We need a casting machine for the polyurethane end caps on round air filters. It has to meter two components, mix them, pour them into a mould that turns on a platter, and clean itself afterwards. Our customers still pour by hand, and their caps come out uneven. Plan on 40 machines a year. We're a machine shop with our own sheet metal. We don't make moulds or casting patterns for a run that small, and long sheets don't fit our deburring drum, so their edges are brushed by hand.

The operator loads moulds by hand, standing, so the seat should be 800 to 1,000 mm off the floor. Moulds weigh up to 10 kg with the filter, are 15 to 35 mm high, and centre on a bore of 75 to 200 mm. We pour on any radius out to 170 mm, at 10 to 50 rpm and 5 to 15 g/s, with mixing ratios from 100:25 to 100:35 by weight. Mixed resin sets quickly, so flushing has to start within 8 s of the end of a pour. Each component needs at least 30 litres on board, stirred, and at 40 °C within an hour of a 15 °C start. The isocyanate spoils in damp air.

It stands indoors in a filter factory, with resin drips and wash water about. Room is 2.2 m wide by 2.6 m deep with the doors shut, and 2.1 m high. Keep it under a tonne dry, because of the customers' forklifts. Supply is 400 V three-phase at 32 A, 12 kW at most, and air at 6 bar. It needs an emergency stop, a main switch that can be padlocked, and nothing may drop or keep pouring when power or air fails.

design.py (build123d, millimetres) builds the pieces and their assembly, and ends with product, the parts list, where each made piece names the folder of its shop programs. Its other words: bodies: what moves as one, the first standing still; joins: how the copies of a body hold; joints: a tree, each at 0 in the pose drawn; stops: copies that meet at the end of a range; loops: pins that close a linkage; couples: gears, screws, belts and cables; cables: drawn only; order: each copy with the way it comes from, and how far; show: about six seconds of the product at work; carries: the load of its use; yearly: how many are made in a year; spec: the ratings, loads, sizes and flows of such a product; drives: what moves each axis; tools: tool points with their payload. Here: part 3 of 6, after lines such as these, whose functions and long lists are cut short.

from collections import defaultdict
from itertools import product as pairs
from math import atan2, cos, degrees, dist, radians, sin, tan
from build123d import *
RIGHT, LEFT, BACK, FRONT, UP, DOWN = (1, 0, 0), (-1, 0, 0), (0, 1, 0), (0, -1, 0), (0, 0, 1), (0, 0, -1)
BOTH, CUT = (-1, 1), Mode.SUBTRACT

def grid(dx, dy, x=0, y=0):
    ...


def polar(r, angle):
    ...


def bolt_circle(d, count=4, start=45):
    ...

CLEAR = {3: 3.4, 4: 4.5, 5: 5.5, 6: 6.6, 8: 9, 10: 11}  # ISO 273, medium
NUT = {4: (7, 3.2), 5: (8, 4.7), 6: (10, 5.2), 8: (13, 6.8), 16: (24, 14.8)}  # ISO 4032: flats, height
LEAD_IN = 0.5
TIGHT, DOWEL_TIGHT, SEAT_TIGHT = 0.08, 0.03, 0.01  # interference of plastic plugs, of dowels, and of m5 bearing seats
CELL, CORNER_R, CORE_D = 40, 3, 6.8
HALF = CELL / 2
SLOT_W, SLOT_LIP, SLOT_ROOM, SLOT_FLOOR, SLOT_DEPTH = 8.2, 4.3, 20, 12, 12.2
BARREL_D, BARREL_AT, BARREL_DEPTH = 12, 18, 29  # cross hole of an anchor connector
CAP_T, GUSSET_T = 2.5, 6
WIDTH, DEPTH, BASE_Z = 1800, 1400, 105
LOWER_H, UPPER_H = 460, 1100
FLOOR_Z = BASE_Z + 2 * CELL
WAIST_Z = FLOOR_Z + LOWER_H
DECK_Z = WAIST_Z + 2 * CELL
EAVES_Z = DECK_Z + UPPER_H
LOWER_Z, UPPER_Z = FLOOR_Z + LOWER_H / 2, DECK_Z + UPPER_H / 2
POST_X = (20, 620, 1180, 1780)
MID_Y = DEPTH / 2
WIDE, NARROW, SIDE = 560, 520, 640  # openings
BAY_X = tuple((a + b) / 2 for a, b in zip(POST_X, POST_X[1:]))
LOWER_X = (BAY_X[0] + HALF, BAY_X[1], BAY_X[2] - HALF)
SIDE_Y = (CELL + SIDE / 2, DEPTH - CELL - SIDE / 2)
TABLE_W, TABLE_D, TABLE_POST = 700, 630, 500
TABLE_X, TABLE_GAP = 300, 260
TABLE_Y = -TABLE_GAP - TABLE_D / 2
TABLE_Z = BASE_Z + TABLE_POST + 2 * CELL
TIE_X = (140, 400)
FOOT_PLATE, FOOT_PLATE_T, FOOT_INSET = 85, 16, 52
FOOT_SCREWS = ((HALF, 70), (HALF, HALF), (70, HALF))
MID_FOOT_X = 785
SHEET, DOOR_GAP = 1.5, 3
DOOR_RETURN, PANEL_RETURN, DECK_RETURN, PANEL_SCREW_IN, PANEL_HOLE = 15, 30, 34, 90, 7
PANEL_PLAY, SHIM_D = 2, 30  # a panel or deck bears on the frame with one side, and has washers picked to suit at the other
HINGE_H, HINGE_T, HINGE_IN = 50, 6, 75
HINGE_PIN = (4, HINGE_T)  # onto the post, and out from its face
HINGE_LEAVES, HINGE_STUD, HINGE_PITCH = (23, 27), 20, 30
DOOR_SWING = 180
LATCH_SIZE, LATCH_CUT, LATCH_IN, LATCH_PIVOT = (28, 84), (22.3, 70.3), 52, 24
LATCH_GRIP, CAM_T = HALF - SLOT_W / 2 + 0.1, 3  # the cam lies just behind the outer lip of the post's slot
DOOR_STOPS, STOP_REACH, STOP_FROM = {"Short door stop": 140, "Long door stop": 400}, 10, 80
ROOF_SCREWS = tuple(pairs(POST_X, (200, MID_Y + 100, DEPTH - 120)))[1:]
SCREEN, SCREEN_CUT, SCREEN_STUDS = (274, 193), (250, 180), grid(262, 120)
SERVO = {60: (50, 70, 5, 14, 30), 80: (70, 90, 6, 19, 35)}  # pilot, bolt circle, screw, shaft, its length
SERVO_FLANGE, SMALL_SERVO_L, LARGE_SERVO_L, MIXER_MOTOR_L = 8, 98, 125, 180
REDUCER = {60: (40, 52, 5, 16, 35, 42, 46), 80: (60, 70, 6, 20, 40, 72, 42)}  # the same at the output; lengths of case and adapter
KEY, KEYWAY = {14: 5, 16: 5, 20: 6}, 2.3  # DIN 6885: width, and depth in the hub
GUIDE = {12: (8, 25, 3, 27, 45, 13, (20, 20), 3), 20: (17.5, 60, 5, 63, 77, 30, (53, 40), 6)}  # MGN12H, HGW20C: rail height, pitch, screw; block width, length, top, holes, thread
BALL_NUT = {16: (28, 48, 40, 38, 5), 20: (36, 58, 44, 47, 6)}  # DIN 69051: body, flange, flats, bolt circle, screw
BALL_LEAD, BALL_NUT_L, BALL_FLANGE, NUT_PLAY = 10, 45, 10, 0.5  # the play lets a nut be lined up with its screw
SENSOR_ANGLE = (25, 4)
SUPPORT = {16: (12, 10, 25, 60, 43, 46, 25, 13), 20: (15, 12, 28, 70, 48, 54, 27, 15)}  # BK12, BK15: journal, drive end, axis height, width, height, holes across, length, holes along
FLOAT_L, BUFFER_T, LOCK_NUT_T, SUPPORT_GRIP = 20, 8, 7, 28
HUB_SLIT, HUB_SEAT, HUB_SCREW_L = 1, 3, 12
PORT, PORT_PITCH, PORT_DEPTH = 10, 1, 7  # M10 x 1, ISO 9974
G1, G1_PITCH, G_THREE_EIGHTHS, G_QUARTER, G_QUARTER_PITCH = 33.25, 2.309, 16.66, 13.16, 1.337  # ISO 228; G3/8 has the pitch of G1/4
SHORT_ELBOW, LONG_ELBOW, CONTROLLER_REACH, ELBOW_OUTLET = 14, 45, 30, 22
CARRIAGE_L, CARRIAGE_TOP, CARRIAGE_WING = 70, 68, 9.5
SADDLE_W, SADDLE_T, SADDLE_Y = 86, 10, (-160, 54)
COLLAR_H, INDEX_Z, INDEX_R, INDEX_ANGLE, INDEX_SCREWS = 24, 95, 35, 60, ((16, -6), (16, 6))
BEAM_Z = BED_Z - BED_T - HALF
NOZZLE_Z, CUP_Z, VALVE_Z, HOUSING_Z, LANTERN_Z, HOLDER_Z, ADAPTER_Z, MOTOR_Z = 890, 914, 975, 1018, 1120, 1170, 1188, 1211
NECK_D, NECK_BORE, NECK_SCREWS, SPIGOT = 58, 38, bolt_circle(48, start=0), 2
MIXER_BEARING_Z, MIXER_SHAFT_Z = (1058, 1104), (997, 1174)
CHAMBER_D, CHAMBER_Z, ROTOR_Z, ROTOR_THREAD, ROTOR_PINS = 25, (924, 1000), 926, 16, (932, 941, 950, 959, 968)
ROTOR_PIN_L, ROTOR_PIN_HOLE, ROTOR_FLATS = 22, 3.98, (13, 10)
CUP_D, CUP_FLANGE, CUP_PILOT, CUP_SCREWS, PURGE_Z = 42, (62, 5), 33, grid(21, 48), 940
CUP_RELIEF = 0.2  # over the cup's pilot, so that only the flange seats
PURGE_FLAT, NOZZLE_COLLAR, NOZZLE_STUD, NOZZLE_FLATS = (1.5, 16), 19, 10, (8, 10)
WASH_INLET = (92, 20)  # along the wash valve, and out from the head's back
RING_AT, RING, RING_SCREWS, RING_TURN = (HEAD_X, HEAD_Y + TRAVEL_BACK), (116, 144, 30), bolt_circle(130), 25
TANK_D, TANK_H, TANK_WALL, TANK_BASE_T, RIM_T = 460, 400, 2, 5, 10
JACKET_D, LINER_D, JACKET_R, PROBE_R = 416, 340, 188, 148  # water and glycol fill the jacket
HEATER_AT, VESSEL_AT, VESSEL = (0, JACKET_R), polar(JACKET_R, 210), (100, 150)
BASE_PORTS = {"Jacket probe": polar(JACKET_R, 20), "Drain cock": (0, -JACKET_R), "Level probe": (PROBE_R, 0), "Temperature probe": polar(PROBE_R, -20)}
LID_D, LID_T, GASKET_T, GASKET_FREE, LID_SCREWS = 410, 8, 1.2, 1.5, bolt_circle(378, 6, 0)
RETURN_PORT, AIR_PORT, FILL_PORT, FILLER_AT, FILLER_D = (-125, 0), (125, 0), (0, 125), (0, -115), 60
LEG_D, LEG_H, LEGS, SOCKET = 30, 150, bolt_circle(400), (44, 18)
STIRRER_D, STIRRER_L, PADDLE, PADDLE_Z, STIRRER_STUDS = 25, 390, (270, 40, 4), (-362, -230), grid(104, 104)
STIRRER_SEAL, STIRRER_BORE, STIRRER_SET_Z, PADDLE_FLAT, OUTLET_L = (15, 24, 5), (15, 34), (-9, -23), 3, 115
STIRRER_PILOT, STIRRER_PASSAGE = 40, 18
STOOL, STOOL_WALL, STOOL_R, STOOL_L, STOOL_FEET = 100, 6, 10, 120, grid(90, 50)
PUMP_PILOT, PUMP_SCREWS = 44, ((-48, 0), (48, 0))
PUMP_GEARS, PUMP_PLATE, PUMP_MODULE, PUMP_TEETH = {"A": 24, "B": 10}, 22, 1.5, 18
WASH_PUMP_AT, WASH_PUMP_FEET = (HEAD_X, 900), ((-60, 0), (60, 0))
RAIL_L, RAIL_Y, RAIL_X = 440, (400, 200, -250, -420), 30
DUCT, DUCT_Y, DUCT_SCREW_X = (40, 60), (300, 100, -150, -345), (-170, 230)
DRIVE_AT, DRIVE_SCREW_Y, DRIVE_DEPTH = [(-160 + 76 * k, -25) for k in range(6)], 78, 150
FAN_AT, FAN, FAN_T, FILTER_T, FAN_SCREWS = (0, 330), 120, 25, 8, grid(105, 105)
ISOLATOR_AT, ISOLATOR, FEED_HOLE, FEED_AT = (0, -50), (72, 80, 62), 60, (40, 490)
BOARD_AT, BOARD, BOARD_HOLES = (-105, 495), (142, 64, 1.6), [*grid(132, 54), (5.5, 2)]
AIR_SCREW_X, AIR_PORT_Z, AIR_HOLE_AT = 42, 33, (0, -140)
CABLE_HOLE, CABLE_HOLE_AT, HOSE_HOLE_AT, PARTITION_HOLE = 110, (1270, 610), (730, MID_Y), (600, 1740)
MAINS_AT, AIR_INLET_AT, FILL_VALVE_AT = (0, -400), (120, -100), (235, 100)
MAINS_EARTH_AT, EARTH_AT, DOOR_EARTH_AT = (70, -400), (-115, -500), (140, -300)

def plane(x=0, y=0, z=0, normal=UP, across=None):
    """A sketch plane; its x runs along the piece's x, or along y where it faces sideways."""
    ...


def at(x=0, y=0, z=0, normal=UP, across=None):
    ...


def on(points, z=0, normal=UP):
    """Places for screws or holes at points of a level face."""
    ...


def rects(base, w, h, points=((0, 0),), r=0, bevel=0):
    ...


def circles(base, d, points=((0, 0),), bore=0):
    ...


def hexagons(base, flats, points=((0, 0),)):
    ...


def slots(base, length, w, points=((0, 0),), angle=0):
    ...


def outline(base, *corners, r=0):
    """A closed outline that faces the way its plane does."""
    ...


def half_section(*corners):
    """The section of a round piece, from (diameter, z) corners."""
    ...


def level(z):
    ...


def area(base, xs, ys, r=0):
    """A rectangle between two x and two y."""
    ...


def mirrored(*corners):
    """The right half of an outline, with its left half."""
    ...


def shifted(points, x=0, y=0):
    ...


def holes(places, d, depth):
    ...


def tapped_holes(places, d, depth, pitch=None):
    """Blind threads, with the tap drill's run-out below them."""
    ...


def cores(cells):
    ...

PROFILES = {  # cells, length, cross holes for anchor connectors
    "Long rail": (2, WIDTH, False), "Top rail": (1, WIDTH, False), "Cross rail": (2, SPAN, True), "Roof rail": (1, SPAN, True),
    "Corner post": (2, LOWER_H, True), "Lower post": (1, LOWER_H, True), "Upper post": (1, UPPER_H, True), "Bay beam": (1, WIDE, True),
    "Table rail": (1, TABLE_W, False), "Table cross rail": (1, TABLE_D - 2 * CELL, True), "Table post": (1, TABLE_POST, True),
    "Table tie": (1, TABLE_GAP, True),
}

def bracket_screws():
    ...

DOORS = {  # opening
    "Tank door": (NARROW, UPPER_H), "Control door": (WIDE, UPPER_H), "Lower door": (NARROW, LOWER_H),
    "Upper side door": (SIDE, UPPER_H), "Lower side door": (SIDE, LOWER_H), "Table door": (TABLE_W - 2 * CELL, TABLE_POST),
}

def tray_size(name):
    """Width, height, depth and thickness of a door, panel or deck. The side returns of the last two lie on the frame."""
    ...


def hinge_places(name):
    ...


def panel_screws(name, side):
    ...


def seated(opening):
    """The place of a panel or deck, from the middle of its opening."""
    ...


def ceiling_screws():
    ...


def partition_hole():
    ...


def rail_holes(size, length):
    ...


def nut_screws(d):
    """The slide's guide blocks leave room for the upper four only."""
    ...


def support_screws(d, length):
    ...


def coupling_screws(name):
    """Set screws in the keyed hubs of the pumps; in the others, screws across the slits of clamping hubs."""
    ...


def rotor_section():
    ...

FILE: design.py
def make_mixer_rotor():
    top = MIXER_SHAFT_Z[0] - ROTOR_Z
    with BuildPart() as rotor:
        revolve(half_section((0, 0), *rotor_section(), (0, top)), Axis.Z)
        tapped_holes([at(0, 0, top)], 8, ROTOR_THREAD)
        holes([Rot(Z=90 * (k % 2)) * at(8, 0, z - ROTOR_Z, RIGHT) for k, z in enumerate(ROTOR_PINS)], ROTOR_PIN_HOLE, 16)
        for s in BOTH:  # for a 13 mm spanner
            extrude(rects(plane(0, s * ROTOR_FLATS[0] / 2, ROTOR_PINS[2] - ROTOR_Z, (0, s, 0)), 16, ROTOR_FLATS[1]), 2, mode=CUT)
    return rotor.part


def cup_section():
    top, (flange, t), floor = VALVE_Z - CUP_Z, CUP_FLANGE, CHAMBER_Z[0] - CUP_Z
    rim = top + SPIGOT - CUP_RELIEF
    outside = [(NOZZLE_COLLAR, 0), (CUP_D, 9), (CUP_D, top - t), (flange, top - t), (flange, top), (CUP_PILOT - 0.04, top), (CUP_PILOT - 0.04, rim - LEAD_IN), (CUP_PILOT - 1, rim)]
    return outside, [(PORT, 0), (PORT, floor), (CHAMBER_D, floor), (CHAMBER_D, top + 0.85), (30, top + 0.85), (30, rim)]


def make_mixing_cup():
    outside, bore = cup_section()
    with BuildPart() as cup:
        revolve(half_section(*outside, *bore[::-1]), Axis.Z)
        holes(on(CUP_SCREWS, VALVE_Z - CUP_Z), CLEAR[4], CUP_FLANGE[1])
        purge = plane(0, -CUP_D / 2, PURGE_Z - CUP_Z, FRONT)
        extrude(rects(purge, CUP_D, PURGE_FLAT[1]), -PURGE_FLAT[0], mode=CUT)
        holes([purge.location], PORT, CUP_D / 2)
    return cup.part


def nozzle_section():
    top, relief = CUP_Z - NOZZLE_Z, PORT - 1.4 * PORT_PITCH
    end = top + NOZZLE_STUD
    return [(7, 0), (10, 4), (10, top - 2), (14, top - 2), (NOZZLE_COLLAR, top - 0.5), (NOZZLE_COLLAR, top), (relief, top), (relief, top + 1.5), (PORT, top + 1.5),
            (PORT, end - 0.7), (relief, end)], [(4, 0), (4, end)]


def make_nozzle():
    outside, bore = nozzle_section()
    with BuildPart() as nozzle:
        revolve(half_section(*outside, *bore[::-1]), Axis.Z)
        extrude(rects(level(0), 12, 2, [(0, s * (NOZZLE_FLATS[0] / 2 + 1)) for s in BOTH]), NOZZLE_FLATS[1], mode=CUT)  # for an 8 mm spanner
    return nozzle.part


def make_wash_valve():
    """A banjo stud along -z, a lance along x, and the valve with its inlet along -y."""
    x, z = WASH_INLET
    with BuildPart() as valve:
        extrude(circles(level(0), PORT), 1 - PORT_DEPTH)
        extrude(hexagons(level(0), 16), z + 8)
        extrude(circles(plane(0, 0, z, RIGHT), 12), x)
        extrude(hexagons(plane(x - 26, 0, z, RIGHT), 20), 36)
        extrude(hexagons(plane(x, 0, z, FRONT), 13), ELBOW_OUTLET)
        holes([at(0, 0, z + 3)], 5, z + 10)
        holes([at(x + 3, 0, z, RIGHT)], 4, x + 3)
        holes([at(x, -ELBOW_OUTLET, z, FRONT)], 5, ELBOW_OUTLET)
    return valve.part


def make_wash_valve_coil():
    with BuildPart() as coil:
        extrude(circles(plane(WASH_INLET[0] + 10, 0, WASH_INLET[1], RIGHT), 21), 32)
        chamfer(coil.edges().sort_by(Axis.X)[-1], 5)
    return coil.part


def ring_section():
    bore, outside, high = RING
    return [(outside - 2, 0), (outside, 1), (outside, high - 1), (outside - 2, high)], [(bore, 0), (bore, high - 1), (bore + 2, high)]


def ring_screws(r):
    return [Rot(Z=90 * k) * at(r, 0, RING[2] / 2, RIGHT) for k in range(4)]


def make_waste_ring():
    outside, bore = ring_section()
    with BuildPart() as ring:
        revolve(half_section(*outside, *bore[::-1]), Axis.Z)
        holes(ring_screws(RING[1] / 2), 6, 20)
        tapped_holes(on(RING_SCREWS, 0, DOWN), 5, 10)
    return ring.part


def make_funnel():
    d = RING[0] - 1
    with BuildPart() as funnel:
        revolve(half_section((d, 22), (d, 0), (d - 12, 0), (36, -70), (36, -130), (32, -130), (32, -69), (d - 15, 2), (d - 4, 2), (d - 4, 22)), Axis.Z)
    return funnel.part


def make_waste_pail():
    with BuildPart() as pail:
        revolve(half_section((0, 0), (200, 0), (226, 290), (236, 290), (236, 300), (223, 300), (196, 2), (0, 2)), Axis.Z)
    return pail.part


# ---------------------------------------------------------------- Tanks and pumps

SHELLS = {"Tank shell": (TANK_D, TANK_H + RIM_T - 3), "Tank jacket": (JACKET_D, TANK_H), "Tank liner": (LINER_D, TANK_H)}


def shell(name):
    """Rolled, with a butt-welded seam."""
    d, high = SHELLS[name]
    with BuildPart() as wall:
        extrude(circles(level(0), d, bore=d - 2 * TANK_WALL), high)
    return wall.part


def make_tank_shell():
    return shell("Tank shell")


def make_tank_jacket():
    return shell("Tank jacket")


def make_tank_liner():
    return shell("Tank liner")


def make_tank_base():
    with BuildPart() as base:
        extrude(circles(level(0), TANK_D + 10), TANK_BASE_T)
        holes(on([(0, 0), HEATER_AT], TANK_BASE_T), 34, TANK_BASE_T)
        holes(on(BASE_PORTS.values(), TANK_BASE_T), PORT, TANK_BASE_T)
    return base.part


def make_tank_rim():
    """It roofs the water jacket, so the lid's studs are welded on and don't pierce it"""
    with BuildPart() as rim:
        extrude(circles(level(0), TANK_D - 2 * TANK_WALL - 0.4, bore=LINER_D - 14), RIM_T)
        holes(on([VESSEL_AT], RIM_T), G_THREE_EIGHTHS, RIM_T)
        holes(on(bolt_circle((TANK_D + JACKET_D) / 2 - 4, 2), RIM_T), 9, RIM_T)  # the foam is poured here
    return rim.part


def lid_blank(t):
    with BuildPart() as lid:
        extrude(circles(level(0), LID_D), t)
        holes(on(LID_SCREWS, t), CLEAR[8], t)
        holes(on([VESSEL_AT], t), 22, t)
    return lid.part


def make_lid_gasket():
    with BuildPart() as gasket:
        add(lid_blank(GASKET_FREE))
        holes([at(0, 0, GASKET_FREE)], LINER_D - 14, GASKET_FREE)
    return gasket.part


def make_wash_lid():
    with BuildPart() as lid:
        add(lid_blank(LID_T))
        holes(on([FILL_PORT, AIR_PORT], LID_T), PORT, LID_T)  # fill line; vent and overflow
    return lid.part


def make_tank_lid():
    """The gear motor's pilot and the seal's seat are bored in line."""
    with BuildPart() as lid:
        add(lid_blank(LID_T))
        holes(on([FILLER_AT], LID_T), FILLER_D, LID_T)
        holes([at(0, 0, LID_T)], STIRRER_PILOT, SPIGOT)
        holes([at(0, 0, LID_T)], STIRRER_SEAL[1], SPIGOT + STIRRER_SEAL[2])
        holes([at(0, 0, LID_T)], STIRRER_PASSAGE, LID_T)
        holes(on([RETURN_PORT, AIR_PORT], LID_T), PORT, LID_T)
    return lid.part


def make_tank_socket():
    """G1, ISO 228."""
    with BuildPart() as socket:
        extrude(circles(level(0), SOCKET[0], bore=G1), SOCKET[1])
        chamfer(socket.edges().filter_by(GeomType.CIRCLE).group_by(SortBy.RADIUS)[-1].sort_by(Axis.Z)[-1], LEAD_IN)
    return socket.part


def make_tank_leg():
    with BuildPart() as leg:
        extrude(circles(level(0), LEG_D), LEG_H)
        tapped_holes([at(0, 0, LEG_H)], 8, 19)
    return leg.part


def make_stirrer_shaft():
    """Its top is z = 0."""
    with BuildPart() as shaft:
        extrude(circles(level(0), STIRRER_D), -STIRRER_L)
        holes([at()], *STIRRER_BORE)
        holes([at(STIRRER_D / 2, 0, z, RIGHT) for z in STIRRER_SET_Z], 5, STIRRER_D / 2)
        extrude(rects(Plane.YZ.offset(STIRRER_D / 2 - PADDLE_FLAT), STIRRER_D, PADDLE[1] + 0.4, [(0, z) for z in PADDLE_Z]), PADDLE_FLAT, mode=CUT)
    return shaft.part


def make_paddle():
    with BuildPart() as paddle:
        extrude(rects(level(0), *PADDLE[:2], r=8), PADDLE[2])
        holes(on([(s * x, 0) for s in BOTH for x in (60, 105)], PADDLE[2]), 18, PADDLE[2])
    return paddle.part


def make_stirrer_motor():
    """Its flange lies on z = 0."""
    with BuildPart() as motor:
        extrude(rects(level(0), 120, 120, r=8), 8)
        extrude(circles(level(0), STIRRER_PILOT - 0.04, bore=15.06), 0.1 - SPIGOT)
        extrude(rects(level(8), 90, 90, r=8), 65)
        extrude(circles(level(73), 88), 135)
        chamfer(motor.edges().sort_by(Axis.Z)[-1], 6)
        extrude(rects(plane(0, 40, 130, BACK), 50, 60, r=4), 32)
        holes(on(STIRRER_STUDS, 8), CLEAR[8], 8)
        revolve(half_section((0, 0), (15.06, 0), (15.06, 20), (61, 20), (61, 36), (0, 36)), Axis.Z, mode=CUT)
    return motor.part


def make_stirrer_output():
    with BuildPart() as shaft:
        revolve(half_section((0, -42), (14, -42), (15, -41.5), (15, 20.05), (60, 20.05), (60, 35.9), (0, 35.9)), Axis.Z)
        extrude(area(level(-42), (STIRRER_D / 2 - 6, 8), (-8, 8)), 30, mode=CUT)  # flat for the set screws
    return shaft.part


def make_heater(length):
    """The G1 plug's shoulder is z = 0, and the three hairpin elements point to -z."""
    with BuildPart() as heater:
        extrude(circles(level(0), G1), -16)
        extrude(circles(level(0), 6.5, bolt_circle(18, 6, 30)), 3 - length)
        for turn in (0, 120, 240):
            extrude(slots(level(-length).rotated((0, 0, turn)), 16, 7, [(9 * cos(radians(30)), 0)], 90), 7)
        extrude(hexagons(level(0), 41), 12)
        extrude(circles(level(12), 58), 50)
    return heater.part


def make_outlet_valve():
    """Ball valve, strainer and hose tail in one; the G1 stud points to -z."""
    with BuildPart() as valve:
        revolve(half_section((0, -16), (G1, -16), (G1, 0), (38, 0), (38, 14), (48, 22), (48, 46), (38, 54), (38, 85), (20, 85), (20, OUTLET_L), (0, OUTLET_L)), Axis.Z)
        extrude(hexagons(level(0), 41), 12)
        extrude(circles(plane(0, 0, 34, RIGHT), 14), 38)
        extrude(area(Plane.YZ.offset(38), (-8, 8), (24, 100), r=4), 3)
        Hole(16 / 2)
    return valve.part


def port_part(head_d, head_h, stem=0):
    """A probe or transducer for an M10 x 1 port."""
    with BuildPart() as part:
        extrude(circles(level(0), PORT), 1 - PORT_DEPTH)
        extrude(hexagons(level(0), 14), 6)
        extrude(circles(level(6), head_d), head_h - 6)
        if stem:
            extrude(circles(level(0), 6), -stem)
    return part.part


def make_drain_cock():
    with BuildPart() as cock:
        add(port_part(16, 28))
        extrude(circles(level(28), 9), 16)
        extrude(slots(plane(0, 0, 18, FRONT, UP), 18, 5), 14)
        Hole(6 / 2)
    return cock.part


def make_expansion_vessel():
    """It takes up the jacket's 0.6 litres of growth, shows its level and is its filler. The hexagon stands above the tank's lid."""
    (d, high), foot = VESSEL, 30
    top = foot + high
    with BuildPart() as vessel:
        extrude(hexagons(level(12), 22), 12)
        revolve(half_section((0, -9), (G_THREE_EIGHTHS, -9), (G_THREE_EIGHTHS, 0), (20, 0), (20, foot - 4), (d, foot), (d, top), (54, top + 4), (54, top + 20), (0, top + 20)), Axis.Z)
        revolve(half_section((0, -9), (12, -9), (12, foot - 2), (d - 4, foot + 2), (d - 4, top - 2), (46, top + 2), (46, top + 17), (2, top + 17), (2, top + 20), (0, top + 20)), Axis.Z, mode=CUT)
    return vessel.part


def make_fill_valve():
    """It stands behind the panel, on z = 0; the supply hose goes on its tail outside."""
    with BuildPart() as valve:
        revolve(half_section((0, -36), (13, -36), (13, -14), (22, -14), (22, 0), (12, 0), (12, 66), (0, 66)), Axis.Z)
        extrude(rects(level(0), 30, 30, r=3), 50)
        extrude(circles(plane(0, 15, 28, BACK), 28), 36)
        Hole(7 / 2)
    return valve.part


def make_filler_bung():
    with BuildPart() as bung:
        revolve(half_section((0, 16), (FILLER_D + 4, 16), (FILLER_D + 4, 0), (FILLER_D + 0.6, 0), (FILLER_D + 0.6, -LID_T), (FILLER_D - 2, -LID_T - 4), (0, -LID_T - 4)), Axis.Z)
    return bung.part

def make_pump_stool():
    """A length of square tube along x, bored through along y: the pump sits on -y and the reducer on +y."""
    pump, drive = at(0, -STOOL / 2, 0, FRONT), at(0, STOOL / 2, 0, BACK)
    with BuildPart() as stool:
        extrude(rects(Plane.YZ, STOOL, STOOL, r=STOOL_R), STOOL_L / 2, both=True)
        extrude(rects(Plane.YZ, STOOL - 2 * STOOL_WALL, STOOL - 2 * STOOL_WALL, r=STOOL_R - STOOL_WALL), STOOL_L, both=True, mode=CUT)
        holes([drive], REDUCER[80][0], STOOL_WALL)
        holes([drive * p for p in on(bolt_circle(REDUCER[80][1]))], CLEAR[6], STOOL_WALL)
        holes([pump], PUMP_PILOT, STOOL_WALL)
        holes([pump * p for p in on(bolt_circle(REDUCER[80][1]))], 13, STOOL_WALL)  # for the driver
        holes([pump * p for p in on(PUMP_SCREWS)], 6, STOOL_WALL)
        holes(on(STOOL_FEET, -STOOL / 2, DOWN), 6, STOOL_WALL)
    return stool.part


def make_tube_plug():
    """It guards the coupling"""
    w = STOOL - 2 * STOOL_WALL + TIGHT
    with BuildPart() as plug:
        extrude(rects(level(0), STOOL, STOOL, r=STOOL_R), 3)
        extrude(rects(level(0), w, w, r=STOOL_R - STOOL_WALL + 1), -8)
        extrude(rects(level(0), w - 5, w - 5, r=3), -8, mode=CUT)
    return plug.part


def pump_ports(name):
    """Suction tail, outlet and gauge port, in the rear plate."""
    z = -PUMP_PLATE * 1.5 - PUMP_GEARS[name] - 10
    return at(-14, 70, z, BACK), at(38, -PUMP_MODULE * PUMP_TEETH / 2, z, RIGHT), at(18, 38, z, BACK)


def gear_section(base):
    """An involute spur gear of the pumps, 20 degrees, with a tooth on x."""
    pitch = PUMP_MODULE * PUMP_TEETH / 2
    ground = pitch * cos(radians(20))
    half = 90 / PUMP_TEETH - 0.15 + degrees(tan(radians(20))) - 20
    flank = [(pitch - 1.25 * PUMP_MODULE, half)] + [(ground / cos(radians(a)), half + a - degrees(tan(radians(a)))) for a in (0, 14, 20, 26, 32.2)]
    tooth = [(r, -a) for r, a in flank] + flank[::-1]
    return outline(base, *[polar(r, a + 360 * k / PUMP_TEETH) for k in range(PUMP_TEETH) for r, a in tooth])


def make_pump(name):
    """Three bolted plates behind a flange at z = 0; the idler gear lies under the driving one."""
    gears, front, centres = PUMP_GEARS[name], -10 - PUMP_PLATE, PUMP_MODULE * PUMP_TEETH
    suction, outlet, gauge = pump_ports(name)
    with BuildPart() as pump:
        extrude(slots(level(0), 112, 60), -10)
        extrude(circles(level(0), PUMP_PILOT - 0.05), 4)
        for z, t, inset in ((-10, PUMP_PLATE, 0), (front, gears, 1), (front - gears, PUMP_PLATE, 0)):
            extrude(rects(level(z), 76 - inset, 86 - inset, [(0, -5)], r=6), -t)
        extrude(circles(level(front - gears - PUMP_PLATE), 10, list(pairs((-28, 28), (-36, 2, 26)))), -6)
        extrude(circles(Plane(suction), 20), -34)
        extrude(circles(level(front), centres + 2 * PUMP_MODULE + 0.1, [(0, 0), (0, -centres)]), -gears, mode=CUT)
        holes([at(0, 0, 4)], 14.06, 4 - front)
        holes([at(0, -centres, front + 8.1)], 14.06, gears + 16.2)
        holes(on([(s * 10, -centres / 2) for s in BOTH], front), 7, gears + PUMP_PLATE / 2)
        holes([suction], 12, 74 + centres / 2)
        holes([outlet, gauge], PORT, PORT_DEPTH)
        holes([outlet], 6, 30)
        holes([gauge], 4, 38 + centres / 2)
        holes(on(PUMP_SCREWS), CLEAR[6], 10)
    return pump.part


def make_pump_shaft(name):
    front = -10 - PUMP_PLATE
    with BuildPart() as shaft:
        extrude(gear_section(plane(0, 0, front - 0.03, UP, FRONT)), 0.06 - PUMP_GEARS[name])
        extrude(circles(level(front - 1), 14), STOOL - REDUCER[80][4] - front)
        extrude(slots(plane(0, 0, STOOL - REDUCER[80][4] - 12, BACK, UP), 18, KEY[14]), 14 / 2 + 2)
    return shaft.part


def make_pump_idler(name):
    front, y = -10 - PUMP_PLATE, -PUMP_MODULE * PUMP_TEETH
    with BuildPart() as idler:
        extrude(gear_section(plane(0, y, front - 0.03)), 0.06 - PUMP_GEARS[name])
        extrude(circles(plane(0, y, front + 8), 14), -16 - PUMP_GEARS[name])
    return idler.part


def make_wash_pump():
    with BuildPart() as pump:
        extrude(rects(level(0), 140, 70, r=8), 6)
        extrude(rects(level(6), 40, 60, r=4), 120)
        for s in BOTH:
            extrude(circles(plane(s * 20, 0, 66, (s, 0, 0)), 104), 26)
        extrude(circles(plane(0, -30, 40, FRONT), 20, bore=14), 30)
        extrude(circles(level(126), 12, bore=6), 20)
        holes(on(WASH_PUMP_FEET, 6), CLEAR[5], 6)
    return pump.part


# ---------------------------------------------------------------- Controls

def make_meter(size, cut, depth, keys):
    """A panel meter; spring catches on its sides hold it behind the door."""
    w, h = cut[0] - 0.4, cut[1] - 0.4
    with BuildPart() as meter:
        extrude(rects(level(0), *size, r=2), 5)
        extrude(rects(level(0), w, h), -depth)
        extrude(outline(Plane.XZ, *mirrored((w / 2 + 0.7, -SHEET), (w / 2, -SHEET - 8))), 6, both=True)
        extrude(rects(level(-1), w - 3, h - 3), 3 - depth, mode=CUT)
        extrude(circles(level(5), 7, keys), 1.5)
    return meter.part


def make_window(w, h, x, y, z):
    with BuildPart() as window:
        extrude(rects(level(z), w, h, [(x, y)], r=1), 1)
    return window.part


def make_touch_screen():
    with BuildPart() as screen:
        extrude(rects(level(0), *SCREEN, r=4), 6)
        chamfer(screen.edges().group_by(Axis.Z)[-1], 2)
        extrude(rects(level(0), SCREEN_CUT[0] - 1, SCREEN_CUT[1] - 1), -42)
        extrude(circles(level(0), 4, SCREEN_STUDS), -8)
    return screen.part


def make_operator(head, high, grip=False):
    """A 22 mm button or selector with its contacts."""
    with BuildPart() as operator:
        revolve(half_section((0, -45), (19, -45), (19, -14), (22, -14), (22, 0), (29, 0), (29, 5), (22, 7), (22, high - 9), (head, high - 8), (head, high - 3),
                             (0.7 * head, high), (0, high)), Axis.Z)
        if grip:
            extrude(slots(level(high - 3), 28, 7, angle=135), 12)
    return operator.part


def make_bulkhead(bore):
    with BuildPart() as gland:
        extrude(circles(level(0), 22), -14)
        extrude(hexagons(level(0), 27), 6)
        extrude(circles(level(6), 24), 14)
        Hole(bore / 2)
    return gland.part


def make_mounting_rail():
    """35 x 7.5, EN 60715."""
    with BuildPart() as rail:
        extrude(outline(Plane.YZ, *mirrored((13.5, 0), (13.5, 6.5), (17.5, 6.5), (17.5, 7.5), (12.5, 7.5), (12.5, 1))), RAIL_L / 2, both=True)
        holes(on([(x - RAIL_X, 0) for x in DUCT_SCREW_X], 1), CLEAR[4], 1)
    return rail.part


def make_wire_duct():
    w, h = DUCT
    with BuildPart() as duct:
        extrude(outline(Plane.YZ, *mirrored((w / 2, 0), (w / 2, h), (w / 2 - 1.5, h), (w / 2 - 1.5, 2))), RAIL_L / 2, both=True)
        extrude(rects(level(12), 12, w, [(x, 0) for x in range(-190, 200, 38)]), h, mode=CUT)
        holes(on([(x - RAIL_X, 0) for x in DUCT_SCREW_X], 2), CLEAR[4], 2)
    return duct.part


MODULES = {  # width, height, depth; the rail, and the places along it
    "Distribution block": (72, 80, 76, 0, (-152,)), "Drive breaker": (72, 82, 76, 0, (-78,)), "Control breaker": (36, 82, 76, 0, (-22,)), "Breaker": (36, 82, 76, 0, (16, 54, 92)),
    "Contactor": (45, 80, 90, 0, (136, 184)), "Safety relay": (23, 100, 115, 0, (225,)),
    "Power supply": (63, 124, 115, 1, (-145,)), "PLC": (175, 100, 80, 1, (-10,)), "Analogue module": (60, 100, 80, 1, (112,)), "Fuse block": (90, 70, 76, 1, (195,)),
    "Heater relay": (45, 90, 110, 2, (-150, -90, -30)), "Stirrer relay": (27, 78, 76, 2, (40, 75)), "Heater contactor": (54, 80, 90, 2, (128,)),
    "Drive terminals": (72, 70, 76, 2, (205,)), "Terminal strip": (300, 50, 76, 3, (20,)),
}


def make_module(name):
    """A device that snaps on the mounting rail; z = 0 is the backplate."""
    w, h, depth = MODULES[name][:3]
    side = mirrored((h / 2 - 14, depth), (h / 2 - 14, depth - 4), (h / 2, depth - 4), (h / 2, 4), (17.8, 4), (17, 6.5), (17.55, 6.5), (17.55, 7.5))
    with BuildPart() as module:
        extrude(outline(Plane.YZ, *side), w / 2, both=True)
        count = w // 18
        holes(on([((k - (count - 1) / 2) * 18, s * (h / 2 - 7)) for k in range(count) for s in BOTH], depth - 4), 6.5, 5)
    return module.part


def make_servo_drive():
    with BuildPart() as drive:
        extrude(rects(level(0), 55, 2 * DRIVE_SCREW_Y + 12, r=2), 4)
        extrude(rects(level(4), 55, 144, r=2), DRIVE_DEPTH - 4)
        extrude(rects(level(8), 3, 144, [(x, 0) for x in (12, 17, 22)]), 90, mode=CUT)
        extrude(rects(level(DRIVE_DEPTH), 16, 26, list(pairs((-14, 14), (-45, 45)))), 8)
        holes(on([(0, s * DRIVE_SCREW_Y) for s in BOTH], 4), CLEAR[4], 4)
    return drive.part


def make_fan():
    with BuildPart() as fan:
        extrude(rects(level(0), FAN, FAN, r=4), FAN_T)
        holes([at(0, 0, FAN_T)], FAN - 4, FAN_T)
        extrude(circles(level(2), 44), FAN_T - 2)
        for angle in (0, 45, 90, 135):
            extrude(slots(level(FAN_T), FAN - 1, 3, angle=angle), -3)
        holes(on(FAN_SCREWS, FAN_T), CLEAR[4], FAN_T)
    return fan.part


def make_fan_filter():
    """A grille with a pocket for its mat."""
    with BuildPart() as grille:
        extrude(rects(level(0), FAN + 8, FAN + 8, r=6), FILTER_T)
        extrude(rects(level(0), FAN - 2, FAN - 2, bevel=22), FILTER_T - 2, mode=CUT)
        extrude(rects(level(0), 90, 4, [(0, y) for y in range(-48, 49, 6)]), FILTER_T, mode=CUT)
        holes(on(FAN_SCREWS, FILTER_T), CLEAR[4], FILTER_T)
    return grille.part


def make_isolator():
    """The switch stands behind the panel, on z = 0, and its M22 neck passes through."""
    w, h, depth = ISOLATOR
    with BuildPart() as switch:
        extrude(rects(level(0), w, h, r=3), depth)
        extrude(circles(level(0), 22), -12)
        holes(on(pairs((-27, -9, 9, 27), (10 - h / 2, h / 2 - 10)), depth), 6.5, 5)
    return switch.part


def make_isolator_handle():
    with BuildPart() as handle:
        extrude(rects(level(0), 66, 66, r=5), 5)
        extrude(circles(level(5), 56), 10)
        extrude(slots(level(15), 60, 14, angle=90), 18)
        holes([at(7, 20, 24, RIGHT)], 8, 14)  # for a padlock
        holes([at(normal=DOWN)], 22, 12)
    return handle.part


def make_valve_board():
    with BuildPart() as board:
        extrude(rects(level(0), *BOARD[:2]), BOARD[2])
        holes(on(BOARD_HOLES, BOARD[2]), 3.2, BOARD[2])
    return board.part


def make_board_spacer():
    with BuildPart() as spacer:
        extrude(hexagons(level(0), 5.5), 10)
        extrude(circles(level(0), 3), -6)
        holes([at(0, 0, 10)], 3, 7)
    return spacer.part


def air_bracket():
    with BuildPart() as bracket:
        extrude(rects(level(0), 2 * AIR_SCREW_X + 14, 30, r=3), 6)
        holes(on([(s * AIR_SCREW_X, 0) for s in BOTH], 6), CLEAR[5], 6)
    return bracket.part


def make_air_unit(bowl, regulator):
    """A filter regulator with knob and gauge, or a dryer; the air passes along x."""
    with BuildPart() as unit:
        add(air_bracket())
        extrude(rects(level(6), 54, 46, r=4), 54)
        extrude(circles(plane(0, -23, AIR_PORT_Z, FRONT), 44), bowl)
        if regulator:
            extrude(circles(plane(0, 23, AIR_PORT_Z, BACK), 38), 55)
            extrude(circles(level(60), 42), 18)
        holes([at(27, 0, AIR_PORT_Z, RIGHT)], 8.5, 54)
    return unit.part


def make_lock_out_valve():
    """It shuts off the air and vents the machine."""
    with BuildPart() as valve:
        add(air_bracket())
        extrude(rects(level(6), 54, 46, r=4), 54)
        extrude(slots(level(60), 50, 14), 18)
        holes([at(27, 0, AIR_PORT_Z, RIGHT)], 8.5, 54)
    return valve.part


def make_valve_manifold():
    with BuildPart() as manifold:
        add(air_bracket())
        extrude(rects(level(6), 66, 70, r=2), 36)
        extrude(rects(level(42), 18, 110, [(x, 10) for x in (-21, 0, 21)], r=2), 28)
        holes([at(-33, 0, AIR_PORT_Z, LEFT)], 8.5, 66)
    return manifold.part


# ---------------------------------------------------------------- Where each copy goes, and when

PLACES, BODIES = defaultdict(list), defaultdict(list, frame=[])
JOINS, JOINTS, STOPS, COUPLES, LOOPS, DRIVES = [], [], [], [], [], []


def xyz(vector):
    return [round(v, 4) + 0.0 for v in vector]


def heading(place, way=UP):
    return xyz((place * Pos(*way)).position - place.position)


def place_of(copy):
    piece, _, number = copy.rpartition("-")
    return PLACES[piece][int(number) - 1]


class Stage:
    """A sub-assembly: where it stands in the machine, the body that it moves with, and its steps in order."""

    def __init__(self, name, origin=Location(), body="frame"):
        self.name, self.origin, self.body, self.steps = name, origin, body, []

    def at(self, origin=Location(), body=None):
        """The same sequence of steps, from another origin or for another body."""
        stage = Stage(self.name, self.origin * origin, body or self.body)
        stage.steps = self.steps
        return stage

    def aside(self, name, origin=Location(), body=None):
        """A group that is built on the bench."""
        return Stage(name, self.origin * origin, body or self.body)

    def many(self, piece, places, way=None, body=None, travel=60, **how):
        """Copies that come in from way; without one, each comes in along its own z, as a screw does."""
        names, steps = [], defaultdict(list)
        for place in places:
            PLACES[piece].append(self.origin * place)
            names.append(f"{piece}-{len(PLACES[piece])}")
            steps[tuple(heading(self.origin, way) if way else heading(self.origin * place))].append(names[-1])
        BODIES[body or self.body] += names
        self.steps += [{"put": copies, "from": list(side), "travel": travel, **how} for side, copies in steps.items()]
        return names

    def put(self, piece, place=Location(), way=None, body=None, travel=60, **how):
        return self.many(piece, [place], way, body, travel, **how)[0]

    def unit(self, parts, place=Location(), way=None, travel=60):
        """The parts of one bought unit, as {piece: body}, in one step."""
        return self.together([self.put(piece, place, way, body, travel) for piece, body in parts.items()])

    def together(self, names):
        """The copies that were put last come in as one."""
        self.steps[-len(names):] = [{**self.steps[-1], "put": names}]
        return names

    def take(self, stage, way, travel=200, **how):
        self.steps += [{"group": stage.name, "steps": stage.steps}, {"put": ["@" + stage.name], "from": heading(self.origin, way), "travel": travel, **how}]

    def via(self, *moves):
        """The last step's way goes on round corners, from its place outward."""
        step = self.steps[-1]
        step["path"] = [xyz(Vector(step.pop("from")) * step.pop("travel")), *[heading(self.origin, move) for move in moves]]

    def joint(self, name, kind, base, point, axis, **more):
        JOINTS.append({"name": name, "type": kind, "on": base, "moves": name, "at": self.point(*point), "axis": heading(self.origin, axis), **more})

    def point(self, x=0, y=0, z=0):
        return xyz((self.origin * Pos(x, y, z)).position)


def join(how, first, *others):
    JOINS.extend([other, first, how] for other in others)


MEMBERS = {}
ABOVE_BEAM = {"put": [], "from": list(UP), "travel": EAVES_Z - BEAM_Z}  # nuts that follow the rear beam into the posts' slots
BEFORE_BEAM = {"put": [], "from": list(FRONT), "travel": PANEL_SCREW_IN + CELL}  # and those that follow the roof's beam into its rails


def member(stage, piece, place, way, travel, slot=None):
    """A profile, loaded on the bench with connectors and slot nuts. Its anchors' heads run in slots along way, or along slot."""
    cells, length, anchored = PROFILES[piece]
    bench = Stage(f"loaded {piece.lower()} {len(PLACES[piece]) + 1}", stage.origin * place)
    name = bench.put(piece)
    MEMBERS[name] = (bench, bench.origin.inverse(), cells, length)
    if anchored:
        along = BACK if abs(Vector(heading(bench.origin, BACK)).dot(Vector(slot or way))) > 0.5 else RIGHT
        bench.many("Anchor barrel", [at(x, 0, z, BACK, UP) for x, _ in cores(cells) for z in (BARREL_AT, length - BARREL_AT)])
        for z, inward, outward in ((0, UP, DOWN), (length, DOWN, UP)):
            bench.many("Anchor", [at(x, 0, z, inward, along) for x, _ in cores(cells)], outward)
    stage.take(bench, way, travel)
    return name


def member_under(place):
    """The profile whose slot lies under a place."""
    for name, (_, back, cells, length) in MEMBERS.items():
        x, y, z = (back * place * Pos(0, 0, -SLOT_LIP)).position
        if abs(x) < cells * HALF and abs(y) < HALF and 0 < z < length:
            return name
    raise ValueError(f"no profile under {place.position}")


def slot_nut(piece, place, step=None):
    """Slides a nut into the profile under a place, from the nearer end: before the profile is built in, or in the step given."""
    bench, back, _, length = MEMBERS[member_under(place)]
    spot = (back * place).position
    bench.put(piece, at(*spot, heading(back * place), UP), UP if spot.Z > length / 2 else DOWN, travel=round(min(spot.Z, length - spot.Z)) + CELL)
    if step:
        step["put"] += bench.steps.pop()["put"]
    bench.steps[1:] = sorted(bench.steps[1:], key=lambda s: -s["travel"] * ("nut" in s["put"][0]))


def slot_screws(stage, screw, places, grip, step=None):
    """Screws through a piece of thickness grip into slot nuts."""
    for place in places:
        slot_nut("Slot nut " + screw.split()[-1].partition("x")[0], stage.origin * place * Pos(0, 0, -grip), step)
    return stage.many(screw, places, travel=25)


machine = Stage("machine")


def long_frame(name, y, across):
    """The front or the rear frame. Everything slides along the rails' slots."""
    frame = Stage(name)
    member(frame, "Long rail", at(0, y, BASE_Z + CELL, RIGHT, UP), UP, 100)
    for piece, x in (("Lower post", POST_X[1]), ("Lower post", POST_X[2]), ("Corner post", CELL), ("Corner post", WIDTH - CELL)):
        member(frame, piece, at(x, y, FLOOR_Z, UP, across), LEFT if x < WIDTH / 2 else RIGHT, 700)
    member(frame, "Long rail", at(0, y, WAIST_Z + CELL, RIGHT, UP), RIGHT, WIDTH + CELL)
    for x in (POST_X[1], POST_X[2], POST_X[0], POST_X[3]):
        member(frame, "Upper post", at(x, y, DECK_Z, UP, across), LEFT if x < WIDTH / 2 else RIGHT, 700)
    if y > MID_Y:
        member(frame, "Bay beam", at(CELL, y, BEAM_Z, RIGHT), UP, 700)
        frame.steps.append(ABOVE_BEAM)
    member(frame, "Top rail", at(0, y, EAVES_Z + HALF, RIGHT, UP), RIGHT, WIDTH + CELL)
    return frame


def ladders(name, *xs):
    """Three cross rails with posts between them at each x."""
    frame = Stage(name)
    outward, edgewise = (FRONT, DOWN) if xs[0] < WIDTH / 2 else (BACK, UP)
    for x in xs:
        member(frame, "Cross rail", at(x, DEPTH - CELL, BASE_Z + CELL, FRONT, edgewise), UP, 100, RIGHT)
        member(frame, "Lower post", at(x, MID_Y, FLOOR_Z, UP, outward), FRONT, 720)
        member(frame, "Cross rail", at(x, DEPTH - CELL, WAIST_Z + CELL, FRONT, edgewise), FRONT, DEPTH, RIGHT)
        member(frame, "Upper post", at(x, MID_Y, DECK_Z, UP, outward), FRONT, 720)
    if len(xs) > 1:
        member(frame, "Bay beam", at(CELL, MID_Y, BEAM_Z, RIGHT), UP, 700)
    for x in xs:
        member(frame, "Roof rail", at(x, DEPTH - CELL, EAVES_Z + HALF, FRONT, edgewise), FRONT, DEPTH, RIGHT)
    if len(xs) > 1:
        member(frame, "Bay beam", at(CELL, MID_Y, EAVES_Z + HALF, RIGHT), FRONT, 720)
        frame.steps.append(BEFORE_BEAM)
    return frame


def table_frame():
    table = Stage("table frame", Pos(TABLE_X, TABLE_Y))
    x, y, heights = TABLE_W / 2 - HALF, TABLE_D / 2 - HALF, (BASE_Z + HALF, TABLE_Z - HALF)
    for name, s in (("table back", 1), ("table front", -1)):
        frame = Stage(name, table.origin)
        member(frame, "Table rail", at(-TABLE_W / 2, s * y, heights[0], RIGHT), UP, 100)
        for side, way in zip(BOTH, (LEFT, RIGHT)):
            member(frame, "Table post", at(side * x, s * y, BASE_Z + CELL), way, 100)
        member(frame, "Table rail", at(-TABLE_W / 2, s * y, heights[1], RIGHT), RIGHT, TABLE_W + CELL)
        table.take(frame, RIGHT, TABLE_W + CELL)
        if s > 0:
            for (side, way), z in pairs(zip(BOTH, (LEFT, RIGHT)), heights):
                member(table, "Table cross rail", at(side * x, y - HALF, z, FRONT, (0, 0, side)), way, 100)
    for tie in TIE_X:
        member(table, "Table tie", at(tie - TABLE_X, TABLE_D / 2, heights[0], BACK), RIGHT, TABLE_W)
    return table


def build_frame():
    machine.take(long_frame("rear frame", DEPTH - HALF, LEFT), UP)
    machine.take(ladders("bay frame", *POST_X[:2]), LEFT, 700)
    machine.take(ladders("inner ladder", POST_X[2]), RIGHT, 700)
    machine.take(ladders("side ladder", POST_X[3]), RIGHT, 700)
    machine.take(long_frame("front frame", HALF, RIGHT), RIGHT, WIDTH + CELL)
    machine.take(table_frame(), LEFT, TABLE_W + CELL)
    for x, inward in ((CELL, RIGHT), (CELL + WIDE, LEFT)):  # under the beam that carries the head
        corner = at(x, MID_Y, BEAM_Z - HALF, DOWN, inward)
        machine.put("Corner bracket", corner, FRONT)
        slot_screws(machine, "Button screw M8x16", [corner * p for p in bracket_screws()], GUSSET_T)

    ends = [(x, y, way) for (x, way), y in pairs(((0, LEFT), (WIDTH, RIGHT)), (HALF, DEPTH - HALF))]
    table_ends = [(x, y, LEFT if x < TABLE_X else RIGHT) for x, y in grid(TABLE_W, TABLE_D - CELL, TABLE_X, TABLE_Y)]
    caps = machine.many("Tall end cap", [at(x, y, z + CELL, way, UP) for x, y, way in ends for z in (BASE_Z, WAIST_Z)])
    caps += machine.many("End cap", [at(x, y, EAVES_Z + HALF, way) for x, y, way in ends])
    caps += machine.many("End cap", [at(x, y, z, way) for x, y, way in table_ends for z in (BASE_Z + HALF, TABLE_Z - HALF)])
    for cap in caps:
        join("press", member_under(place_of(cap)), cap)


def fit_feet():
    turns = (0, -90, 90, 180)
    corners = [*zip(grid(WIDTH, DEPTH, WIDTH / 2, MID_Y), turns), *zip(grid(TABLE_W, TABLE_D, TABLE_X, TABLE_Y), turns)]
    for (x, y), turn in corners + [((MID_FOOT_X, 0), 0), ((MID_FOOT_X + 2 * FOOT_INSET, DEPTH), 180)]:
        place = Pos(x, y, BASE_Z) * Rot(Z=turn)
        machine.put("Foot plate", place, DOWN)
        screws = FOOT_SCREWS[::2] if ((x, y), turn) in corners else FOOT_SCREWS[1:]
        slot_screws(machine, "Button screw M8x25", [place * p for p in on(screws, -FOOT_PLATE_T, DOWN)], FOOT_PLATE_T)
        foot = Stage(f"foot {len(PLACES['Levelling foot']) + 1}", place * Pos(FOOT_INSET, FOOT_INSET, -BASE_Z))
        foot.put("Levelling foot")
        foot.put("Nut M16", at(0, 0, BASE_Z - FOOT_PLATE_T - NUT[16][1]))
        machine.take(foot, DOWN, 60)


def wall(x, y, z, outward):
    """The middle of an opening, seen from outside with y up."""
    return at(x, y, z, outward, Vector(UP).cross(Vector(outward)))


def hang_door(name, piece, place, hand, swing=DOOR_SWING, meets=None, equip=None):
    """hand: 1 if it is hinged on the right, -1 on the left. meets: what stops it before its hinges do."""
    leaf, turned, latch = Stage(name, place, name), Rot(Z=90 - 90 * hand), name + " latch"
    sheet = leaf.put(piece, turned)
    pivot = (hand * (LATCH_IN - DOORS[piece][0] / 2), LATCH_PIVOT)
    unit = leaf.unit({"Latch case": name, "Latch handle": latch}, Pos(*pivot))
    leaf.put("Panel nut M22", at(*pivot, -SHEET, DOWN))
    leaf.put("Latch cam", Pos(*pivot) * Rot(Z=90 + 90 * hand), DOWN, latch)
    leaf.put("Button screw M5x10", at(*pivot, -LATCH_GRIP - CAM_T, DOWN), body=latch)
    pins = [turned * Pos(x, y, HINGE_PIN[1]) for x, y in hinge_places(piece)]
    for pin in pins:
        hinge = leaf.unit({"Hinge frame leaf": "frame", "Hinge door leaf": name}, pin)
        leaf.many("Nut M5", [pin * at(-HINGE_STUD, s * HINGE_PITCH / 2, -HINGE_PIN[1] - SHEET, DOWN) for s in BOTH])
    if equip:
        equip(leaf)
    strip = "Long door stop" if DOORS[piece][1] == UPPER_H else "Short door stop"
    strips = machine.many(strip, [place * at(-hand * DOORS[piece][0] / 2, s * (STOP_FROM + DOOR_STOPS[strip] / 2), -HALF, (hand, 0, 0)) for s in BOTH], travel=20)
    join("snap", member_under(place_of(strips[0])), *strips)
    hooked = {"at": leaf.point(hand * (DOOR_GAP - DOORS[piece][0] / 2)), "axis": heading(place, (0, -hand, 0)), "angle": 24}
    machine.take(leaf, heading(place), 26, turn=hooked)
    machine.via((700, 0, 0) if name == "waste door" else heading(place, (0, 0, 10)))
    for pin in pins:
        seat = place * pin * Pos(HALF - HINGE_PIN[0], 0, -HINGE_PIN[1])
        slot_nut("Double slot nut M5", seat)
        machine.many("Sunk screw M5x16", [seat * Pos(0, s * HINGE_PITCH / 2, HINGE_T) for s in BOTH])
    leaf.joint(name, "hinge", "frame", pins[0].position, (0, hand, 0), range=[0, swing], after={latch: 90})
    leaf.joint(latch, "hinge", name, pivot, (0, 0, hand), range=[0, 90], holds_by=unit)
    STOPS.append({"joint": name, "at": 0, "between": [sheet, strips[0]]})
    STOPS.append({"joint": name, "at": swing, "between": [sheet, meets] if meets else hinge})


def screw_panel(piece, place):
    """Screws from inside, through the side returns: first the side that bears, then the side with the shims."""
    (_, h, _, t), clear = tray_size(piece), 28 if piece == "Upper side panel" else 90
    past_post, nuts = [(0, CELL, 0)] * (h > UPPER_H), {"Bay upper panel": ABOVE_BEAM, "Bay ceiling": BEFORE_BEAM}.get(piece)
    for side, gap, length in zip(BOTH, (0, PANEL_PLAY), (10, 12) if t == SHEET else (12, 16)):
        screws = [place * p for p in panel_screws(piece, side)]
        if gap:
            machine.many("Shim", [p * Pos(0, 0, -t - gap) for p in screws], heading(place, DOWN), travel=min(clear + gap, CELL if t == SHEET else 2 * CELL))
            machine.via(*past_post)
        slot_screws(machine, f"Button screw M6x{length}", screws, t + gap, nuts)
        machine.via(heading(place, (0, 0, -clear)), *past_post)


def lay_decks():
    """Each goes in through the upper front opening, and is lowered between its rails."""
    for x, floor, deck in zip(BAY_X, ("Waste floor", "Pump floor", "Control deck"), ("Bay deck", "Tank deck", "Control deck")):
        for piece, z in ((floor, FLOOR_Z), (deck, DECK_Z)):
            place = seated(at(x, MID_Y, z))
            machine.put(piece, place, travel=DECK_Z + CELL - z)
            machine.via((0, -DEPTH, 0))
            screw_panel(piece, place)
    join("snap", "Tank deck-1", machine.put("Deep grommet", at(*HOSE_HOLE_AT, DECK_Z)))
    for deck, z in (("Control deck-2", DECK_Z), ("Control deck-1", FLOOR_Z)):
        join("snap", deck, machine.put("Grommet", at(*CABLE_HOLE_AT, z)))


def fit_vent_panel():
    """The rear wall of the electrics, with the main switch and the fan that keeps the compartment under clean air"""
    rear = Stage("vent panel", seated(wall(BAY_X[2], DEPTH, UPPER_Z, BACK)))
    join("weld", rear.put("Vent panel"), rear.put("Earth stud", at(*MAINS_EARTH_AT, -SHEET, DOWN)))
    rear.put("Mains gland", at(*MAINS_AT))
    rear.put("Panel nut M22", at(*MAINS_AT, -SHEET, DOWN))
    rear.put("Isolator", at(*ISOLATOR_AT, -SHEET, DOWN))
    rear.put("Isolator handle", at(*ISOLATOR_AT))
    rear.put("Fan", at(*FAN_AT, -SHEET, DOWN))
    rear.put("Fan filter", at(*FAN_AT))
    rear.many("Cap screw M4x40", on(shifted(FAN_SCREWS, *FAN_AT), FILTER_T))
    rear.many("Nut M4", on(shifted(FAN_SCREWS, *FAN_AT), -SHEET - FAN_T, DOWN))
    machine.take(rear, BACK)
    screw_panel("Vent panel", rear.origin)


def close_cabinets():
    table = (BASE_Z + TABLE_Z) / 2
    panels = [("Table side panel", wall(TABLE_X + s * TABLE_W / 2, TABLE_Y, table, (s, 0, 0))) for s in BOTH]
    panels += [("Table rear panel", wall(TABLE_X, -TABLE_GAP, table, BACK)), ("Partition", wall(POST_X[2] + HALF, SIDE_Y[0], UPPER_Z, RIGHT))]
    panels += [(piece, wall(0, y, z, LEFT)) for y in SIDE_Y for piece, z in (("Upper side panel", UPPER_Z), ("Lower side panel", LOWER_Z))]
    panels += [("Bay lower panel", wall(BAY_X[0], DEPTH, (DECK_Z + BEAM_Z - HALF) / 2, BACK)), ("Bay upper panel", wall(BAY_X[0], DEPTH, (EAVES_Z + BEAM_Z + HALF) / 2, BACK))]
    panels += [("Inlet panel", wall(LOWER_X[2], DEPTH, LOWER_Z, BACK))]
    panels += [("Upper side panel", wall(POST_X[2] + HALF, SIDE_Y[1], UPPER_Z, RIGHT))]  # between tank B and the electrics
    panels += [("Bay ceiling", at(BAY_X[0], SIDE_Y[0] + DOOR_GAP / 2, EAVES_Z + CELL))]
    for piece, opening in panels:
        machine.put(piece, seated(opening))
        screw_panel(piece, seated(opening))
    slot_screws(machine, "Button screw M6x10", [place_of("Bay ceiling-1") * p for p in ceiling_screws()], SHEET)
    machine.via((0, 0, -CELL))
    join("snap", "Partition-1", machine.put("Thin grommet", place_of("Partition-1") * partition_hole()))
    fit_vent_panel()
    inlet = machine.at(place_of("Inlet panel-1"))
    inlet.put("Air inlet", at(*AIR_INLET_AT))
    inlet.put("Panel nut M22", at(*AIR_INLET_AT, -SHEET, DOWN))
    inlet = machine.at(place_of("Bay lower panel-1"))
    inlet.put("Fill valve", at(*FILL_VALVE_AT, -SHEET, DOWN), travel=90)
    inlet.put("Panel nut M22", at(*FILL_VALVE_AT))
    machine.put("Roof", Pos(0, 0, EAVES_Z + CELL))
    slot_screws(machine, "Button screw M6x10", on(ROOF_SCREWS, EAVES_Z + CELL + SHEET), SHEET)

    hang_door("tank door", "Tank door", wall(BAY_X[1], 0, UPPER_Z, FRONT), -1, 103.1, "Small servo-1")
    hang_door("control door", "Control door", wall(BAY_X[2], 0, UPPER_Z, FRONT), 1, equip=fit_controls)
    hang_door("waste door", "Lower door", wall(LOWER_X[0], 0, LOWER_Z, FRONT), -1, 29.8, "Table rear panel-1")
    hang_door("pump door", "Lower door", wall(LOWER_X[1], 0, LOWER_Z, FRONT), -1, 88, "Table post-2")
    hang_door("air door", "Lower door", wall(LOWER_X[2], 0, LOWER_Z, FRONT), 1)
    for end, y, hand in zip(("front", "rear"), SIDE_Y, BOTH):
        hang_door(f"upper {end} side door", "Upper side door", wall(WIDTH, y, UPPER_Z, RIGHT), hand)
        hang_door(f"lower {end} side door", "Lower side door", wall(WIDTH, y, LOWER_Z, RIGHT), hand)
    hang_door("table door", "Table door", wall(TABLE_X, TABLE_Y - TABLE_D / 2, table, FRONT), -1)
    hang_door("rear tank door", "Tank door", wall(BAY_X[1], DEPTH, UPPER_Z, BACK), 1)
    for name, x in zip(("wash door", "rear pump door"), LOWER_X):
        hang_door(name, "Lower door", wall(x, DEPTH, LOWER_Z, BACK), 1)


def drive(joint, by, rated, peak, speed, brake=False):
    DRIVES.append({"joint": joint, "by": by, "rated": rated, "peak": peak, "speed": speed, "brake": brake})


def fit_servo(stage, piece, frame, place, turns, screw, coupling=None, shaft=None):
    """A motor, with its coupling to a shaft if it has one; turns is the body of its rotor."""
    bench = stage.aside(turns + " motor", place)
    motor = bench.unit({piece: stage.body, piece + " rotor": turns})
    tip = Pos(0, 0, SERVO[frame][4]) * Rot(Z=90 * (piece == "Mixer motor"))
    if coupling:
        join("clamp", bench.put(coupling, tip, body=turns), motor[1], shaft)
        bench.put(f"Cap screw M4x{HUB_SCREW_L}", tip * coupling_screws(coupling)[0], body=turns, travel=20)
    stage.take(bench, heading(place, DOWN), 70)
    stage.many(screw, [place * p for p in on(bolt_circle(SERVO[frame][1]), -SERVO_FLANGE, DOWN)], travel=25)
    if coupling:
        stage.put(f"Cap screw M4x{HUB_SCREW_L}", place * tip * coupling_screws(coupling)[1], body=turns, travel=30)
    return motor


def fit_reducer(stage, name, frame, place, turns, ratio, servo):
    """A planetary reducer with its servo, built on the bench; turns is the body of its output."""
    bench, rotor = stage.aside(turns + " drive", place), turns + " rotor"
    face = -sum(REDUCER[frame][5:])
    parts = bench.unit({name + " case": stage.body, name + " adapter": stage.body, name + " output": turns, name + " input": rotor})
    motor = fit_servo(bench, servo, frame, Pos(0, 0, face) * Rot(Z=-90), rotor, f"Cap screw M{SERVO[frame][2]}x16")
    bench.put("Set screw M5x8", at(SERVO[frame][3] / 2 + 8, 0, face + 18, RIGHT), body=rotor, travel=40)
    bench.joint(turns, "hinge", stage.body, (0, 0, 0), UP)
    bench.joint(rotor, "hinge", stage.body, (0, 0, face), UP)
    COUPLES.append({"follows": rotor, "drive": turns, "ratio": ratio, "between": [parts[3], parts[2]], "unit": True})
    return bench, motor


def fit_ball_screw(stage, name, d, shoulder, length, nut_place, moves, carrier, carrier_place, sense):
    """A ball screw with its nut's carrier, buffers and supports, lowered on as one."""
    bench, turns, ahead = stage.aside(name.lower() + " screw set"), moves + " screw", heading(shoulder)
    screw, nut = bench.put(name + " screw", shoulder, body=turns), bench.put(name + " nut", nut_place, body=moves, travel=length)
    bench.put(carrier, carrier_place, ahead, moves, length)
    bench.many(f"Button screw M{BALL_NUT[d][4]}x20", [nut_place * p for p in on(nut_screws(d), BALL_FLANGE)], body=moves, travel=25)  # low heads leave the buffer its stroke
    ends = (("fixed", shoulder, SUPPORT[d][6]), ("floating", shoulder * Pos(0, 0, -length) * Rot(Y=180), FLOAT_L))
    for kind, place, _ in ends:
        buffer = bench.put(name + " buffer", place * Pos(0, 0, -BUFFER_T), travel=90)
        housing, rings = bench.unit({f"{name} {kind} support": stage.body, f"{name} {kind} rings": turns}, place, travel=90)
        join("glue", housing, buffer)
        join("press", screw, rings)  # a light press; the lock nut holds the fixed end, and a circlip the floating one
    bench.put(name + " lock nut", shoulder * Pos(0, 0, SUPPORT[d][6] + 2), body=turns)
    stage.take(bench, UP, 100)
    stage.many("Cap screw M6x35" if d == 16 else "Cap screw M6x40", [place * p for _, place, long in ends for p in support_screws(d, long)])
    stage.joint(turns, "hinge", stage.body, shoulder.position, ahead)
    COUPLES.append({"follows": turns, "drive": moves, "ratio": -sense * 360 / BALL_LEAD, "between": [screw, nut], "unit": True})


def fit_guide(stage, name, size, length, place, moves, stations):
    stage.put(name + " rail", place)
    stage.many("Cap screw M3x10" if size == 12 else "Cap screw M5x20", [place * p for p in on(rail_holes(size, length), GUIDE[size][0] / 2)], travel=35)
    stage.many(name + " block", [place * Pos(x, 0) for x in stations], heading(place, LEFT), moves, length)


def fit_bearing(stage, code, place, inner, outer, way):
    return stage.unit({f"Bearing {code} inner": inner, f"Bearing {code} outer": outer}, place, way, 100)


def fit_sensor(stage, place):
    stage.put("Sensor bracket", place)
    stage.many("Cap screw M4x10", [place * p for p in on(INDEX_SCREWS, SENSOR_ANGLE[1])], travel=30)
    stage.put("Proximity switch", place * at(SENSOR_ANGLE[1], 0, INDEX_Z - CARRIAGE_TOP - SADDLE_T, RIGHT), travel=15)
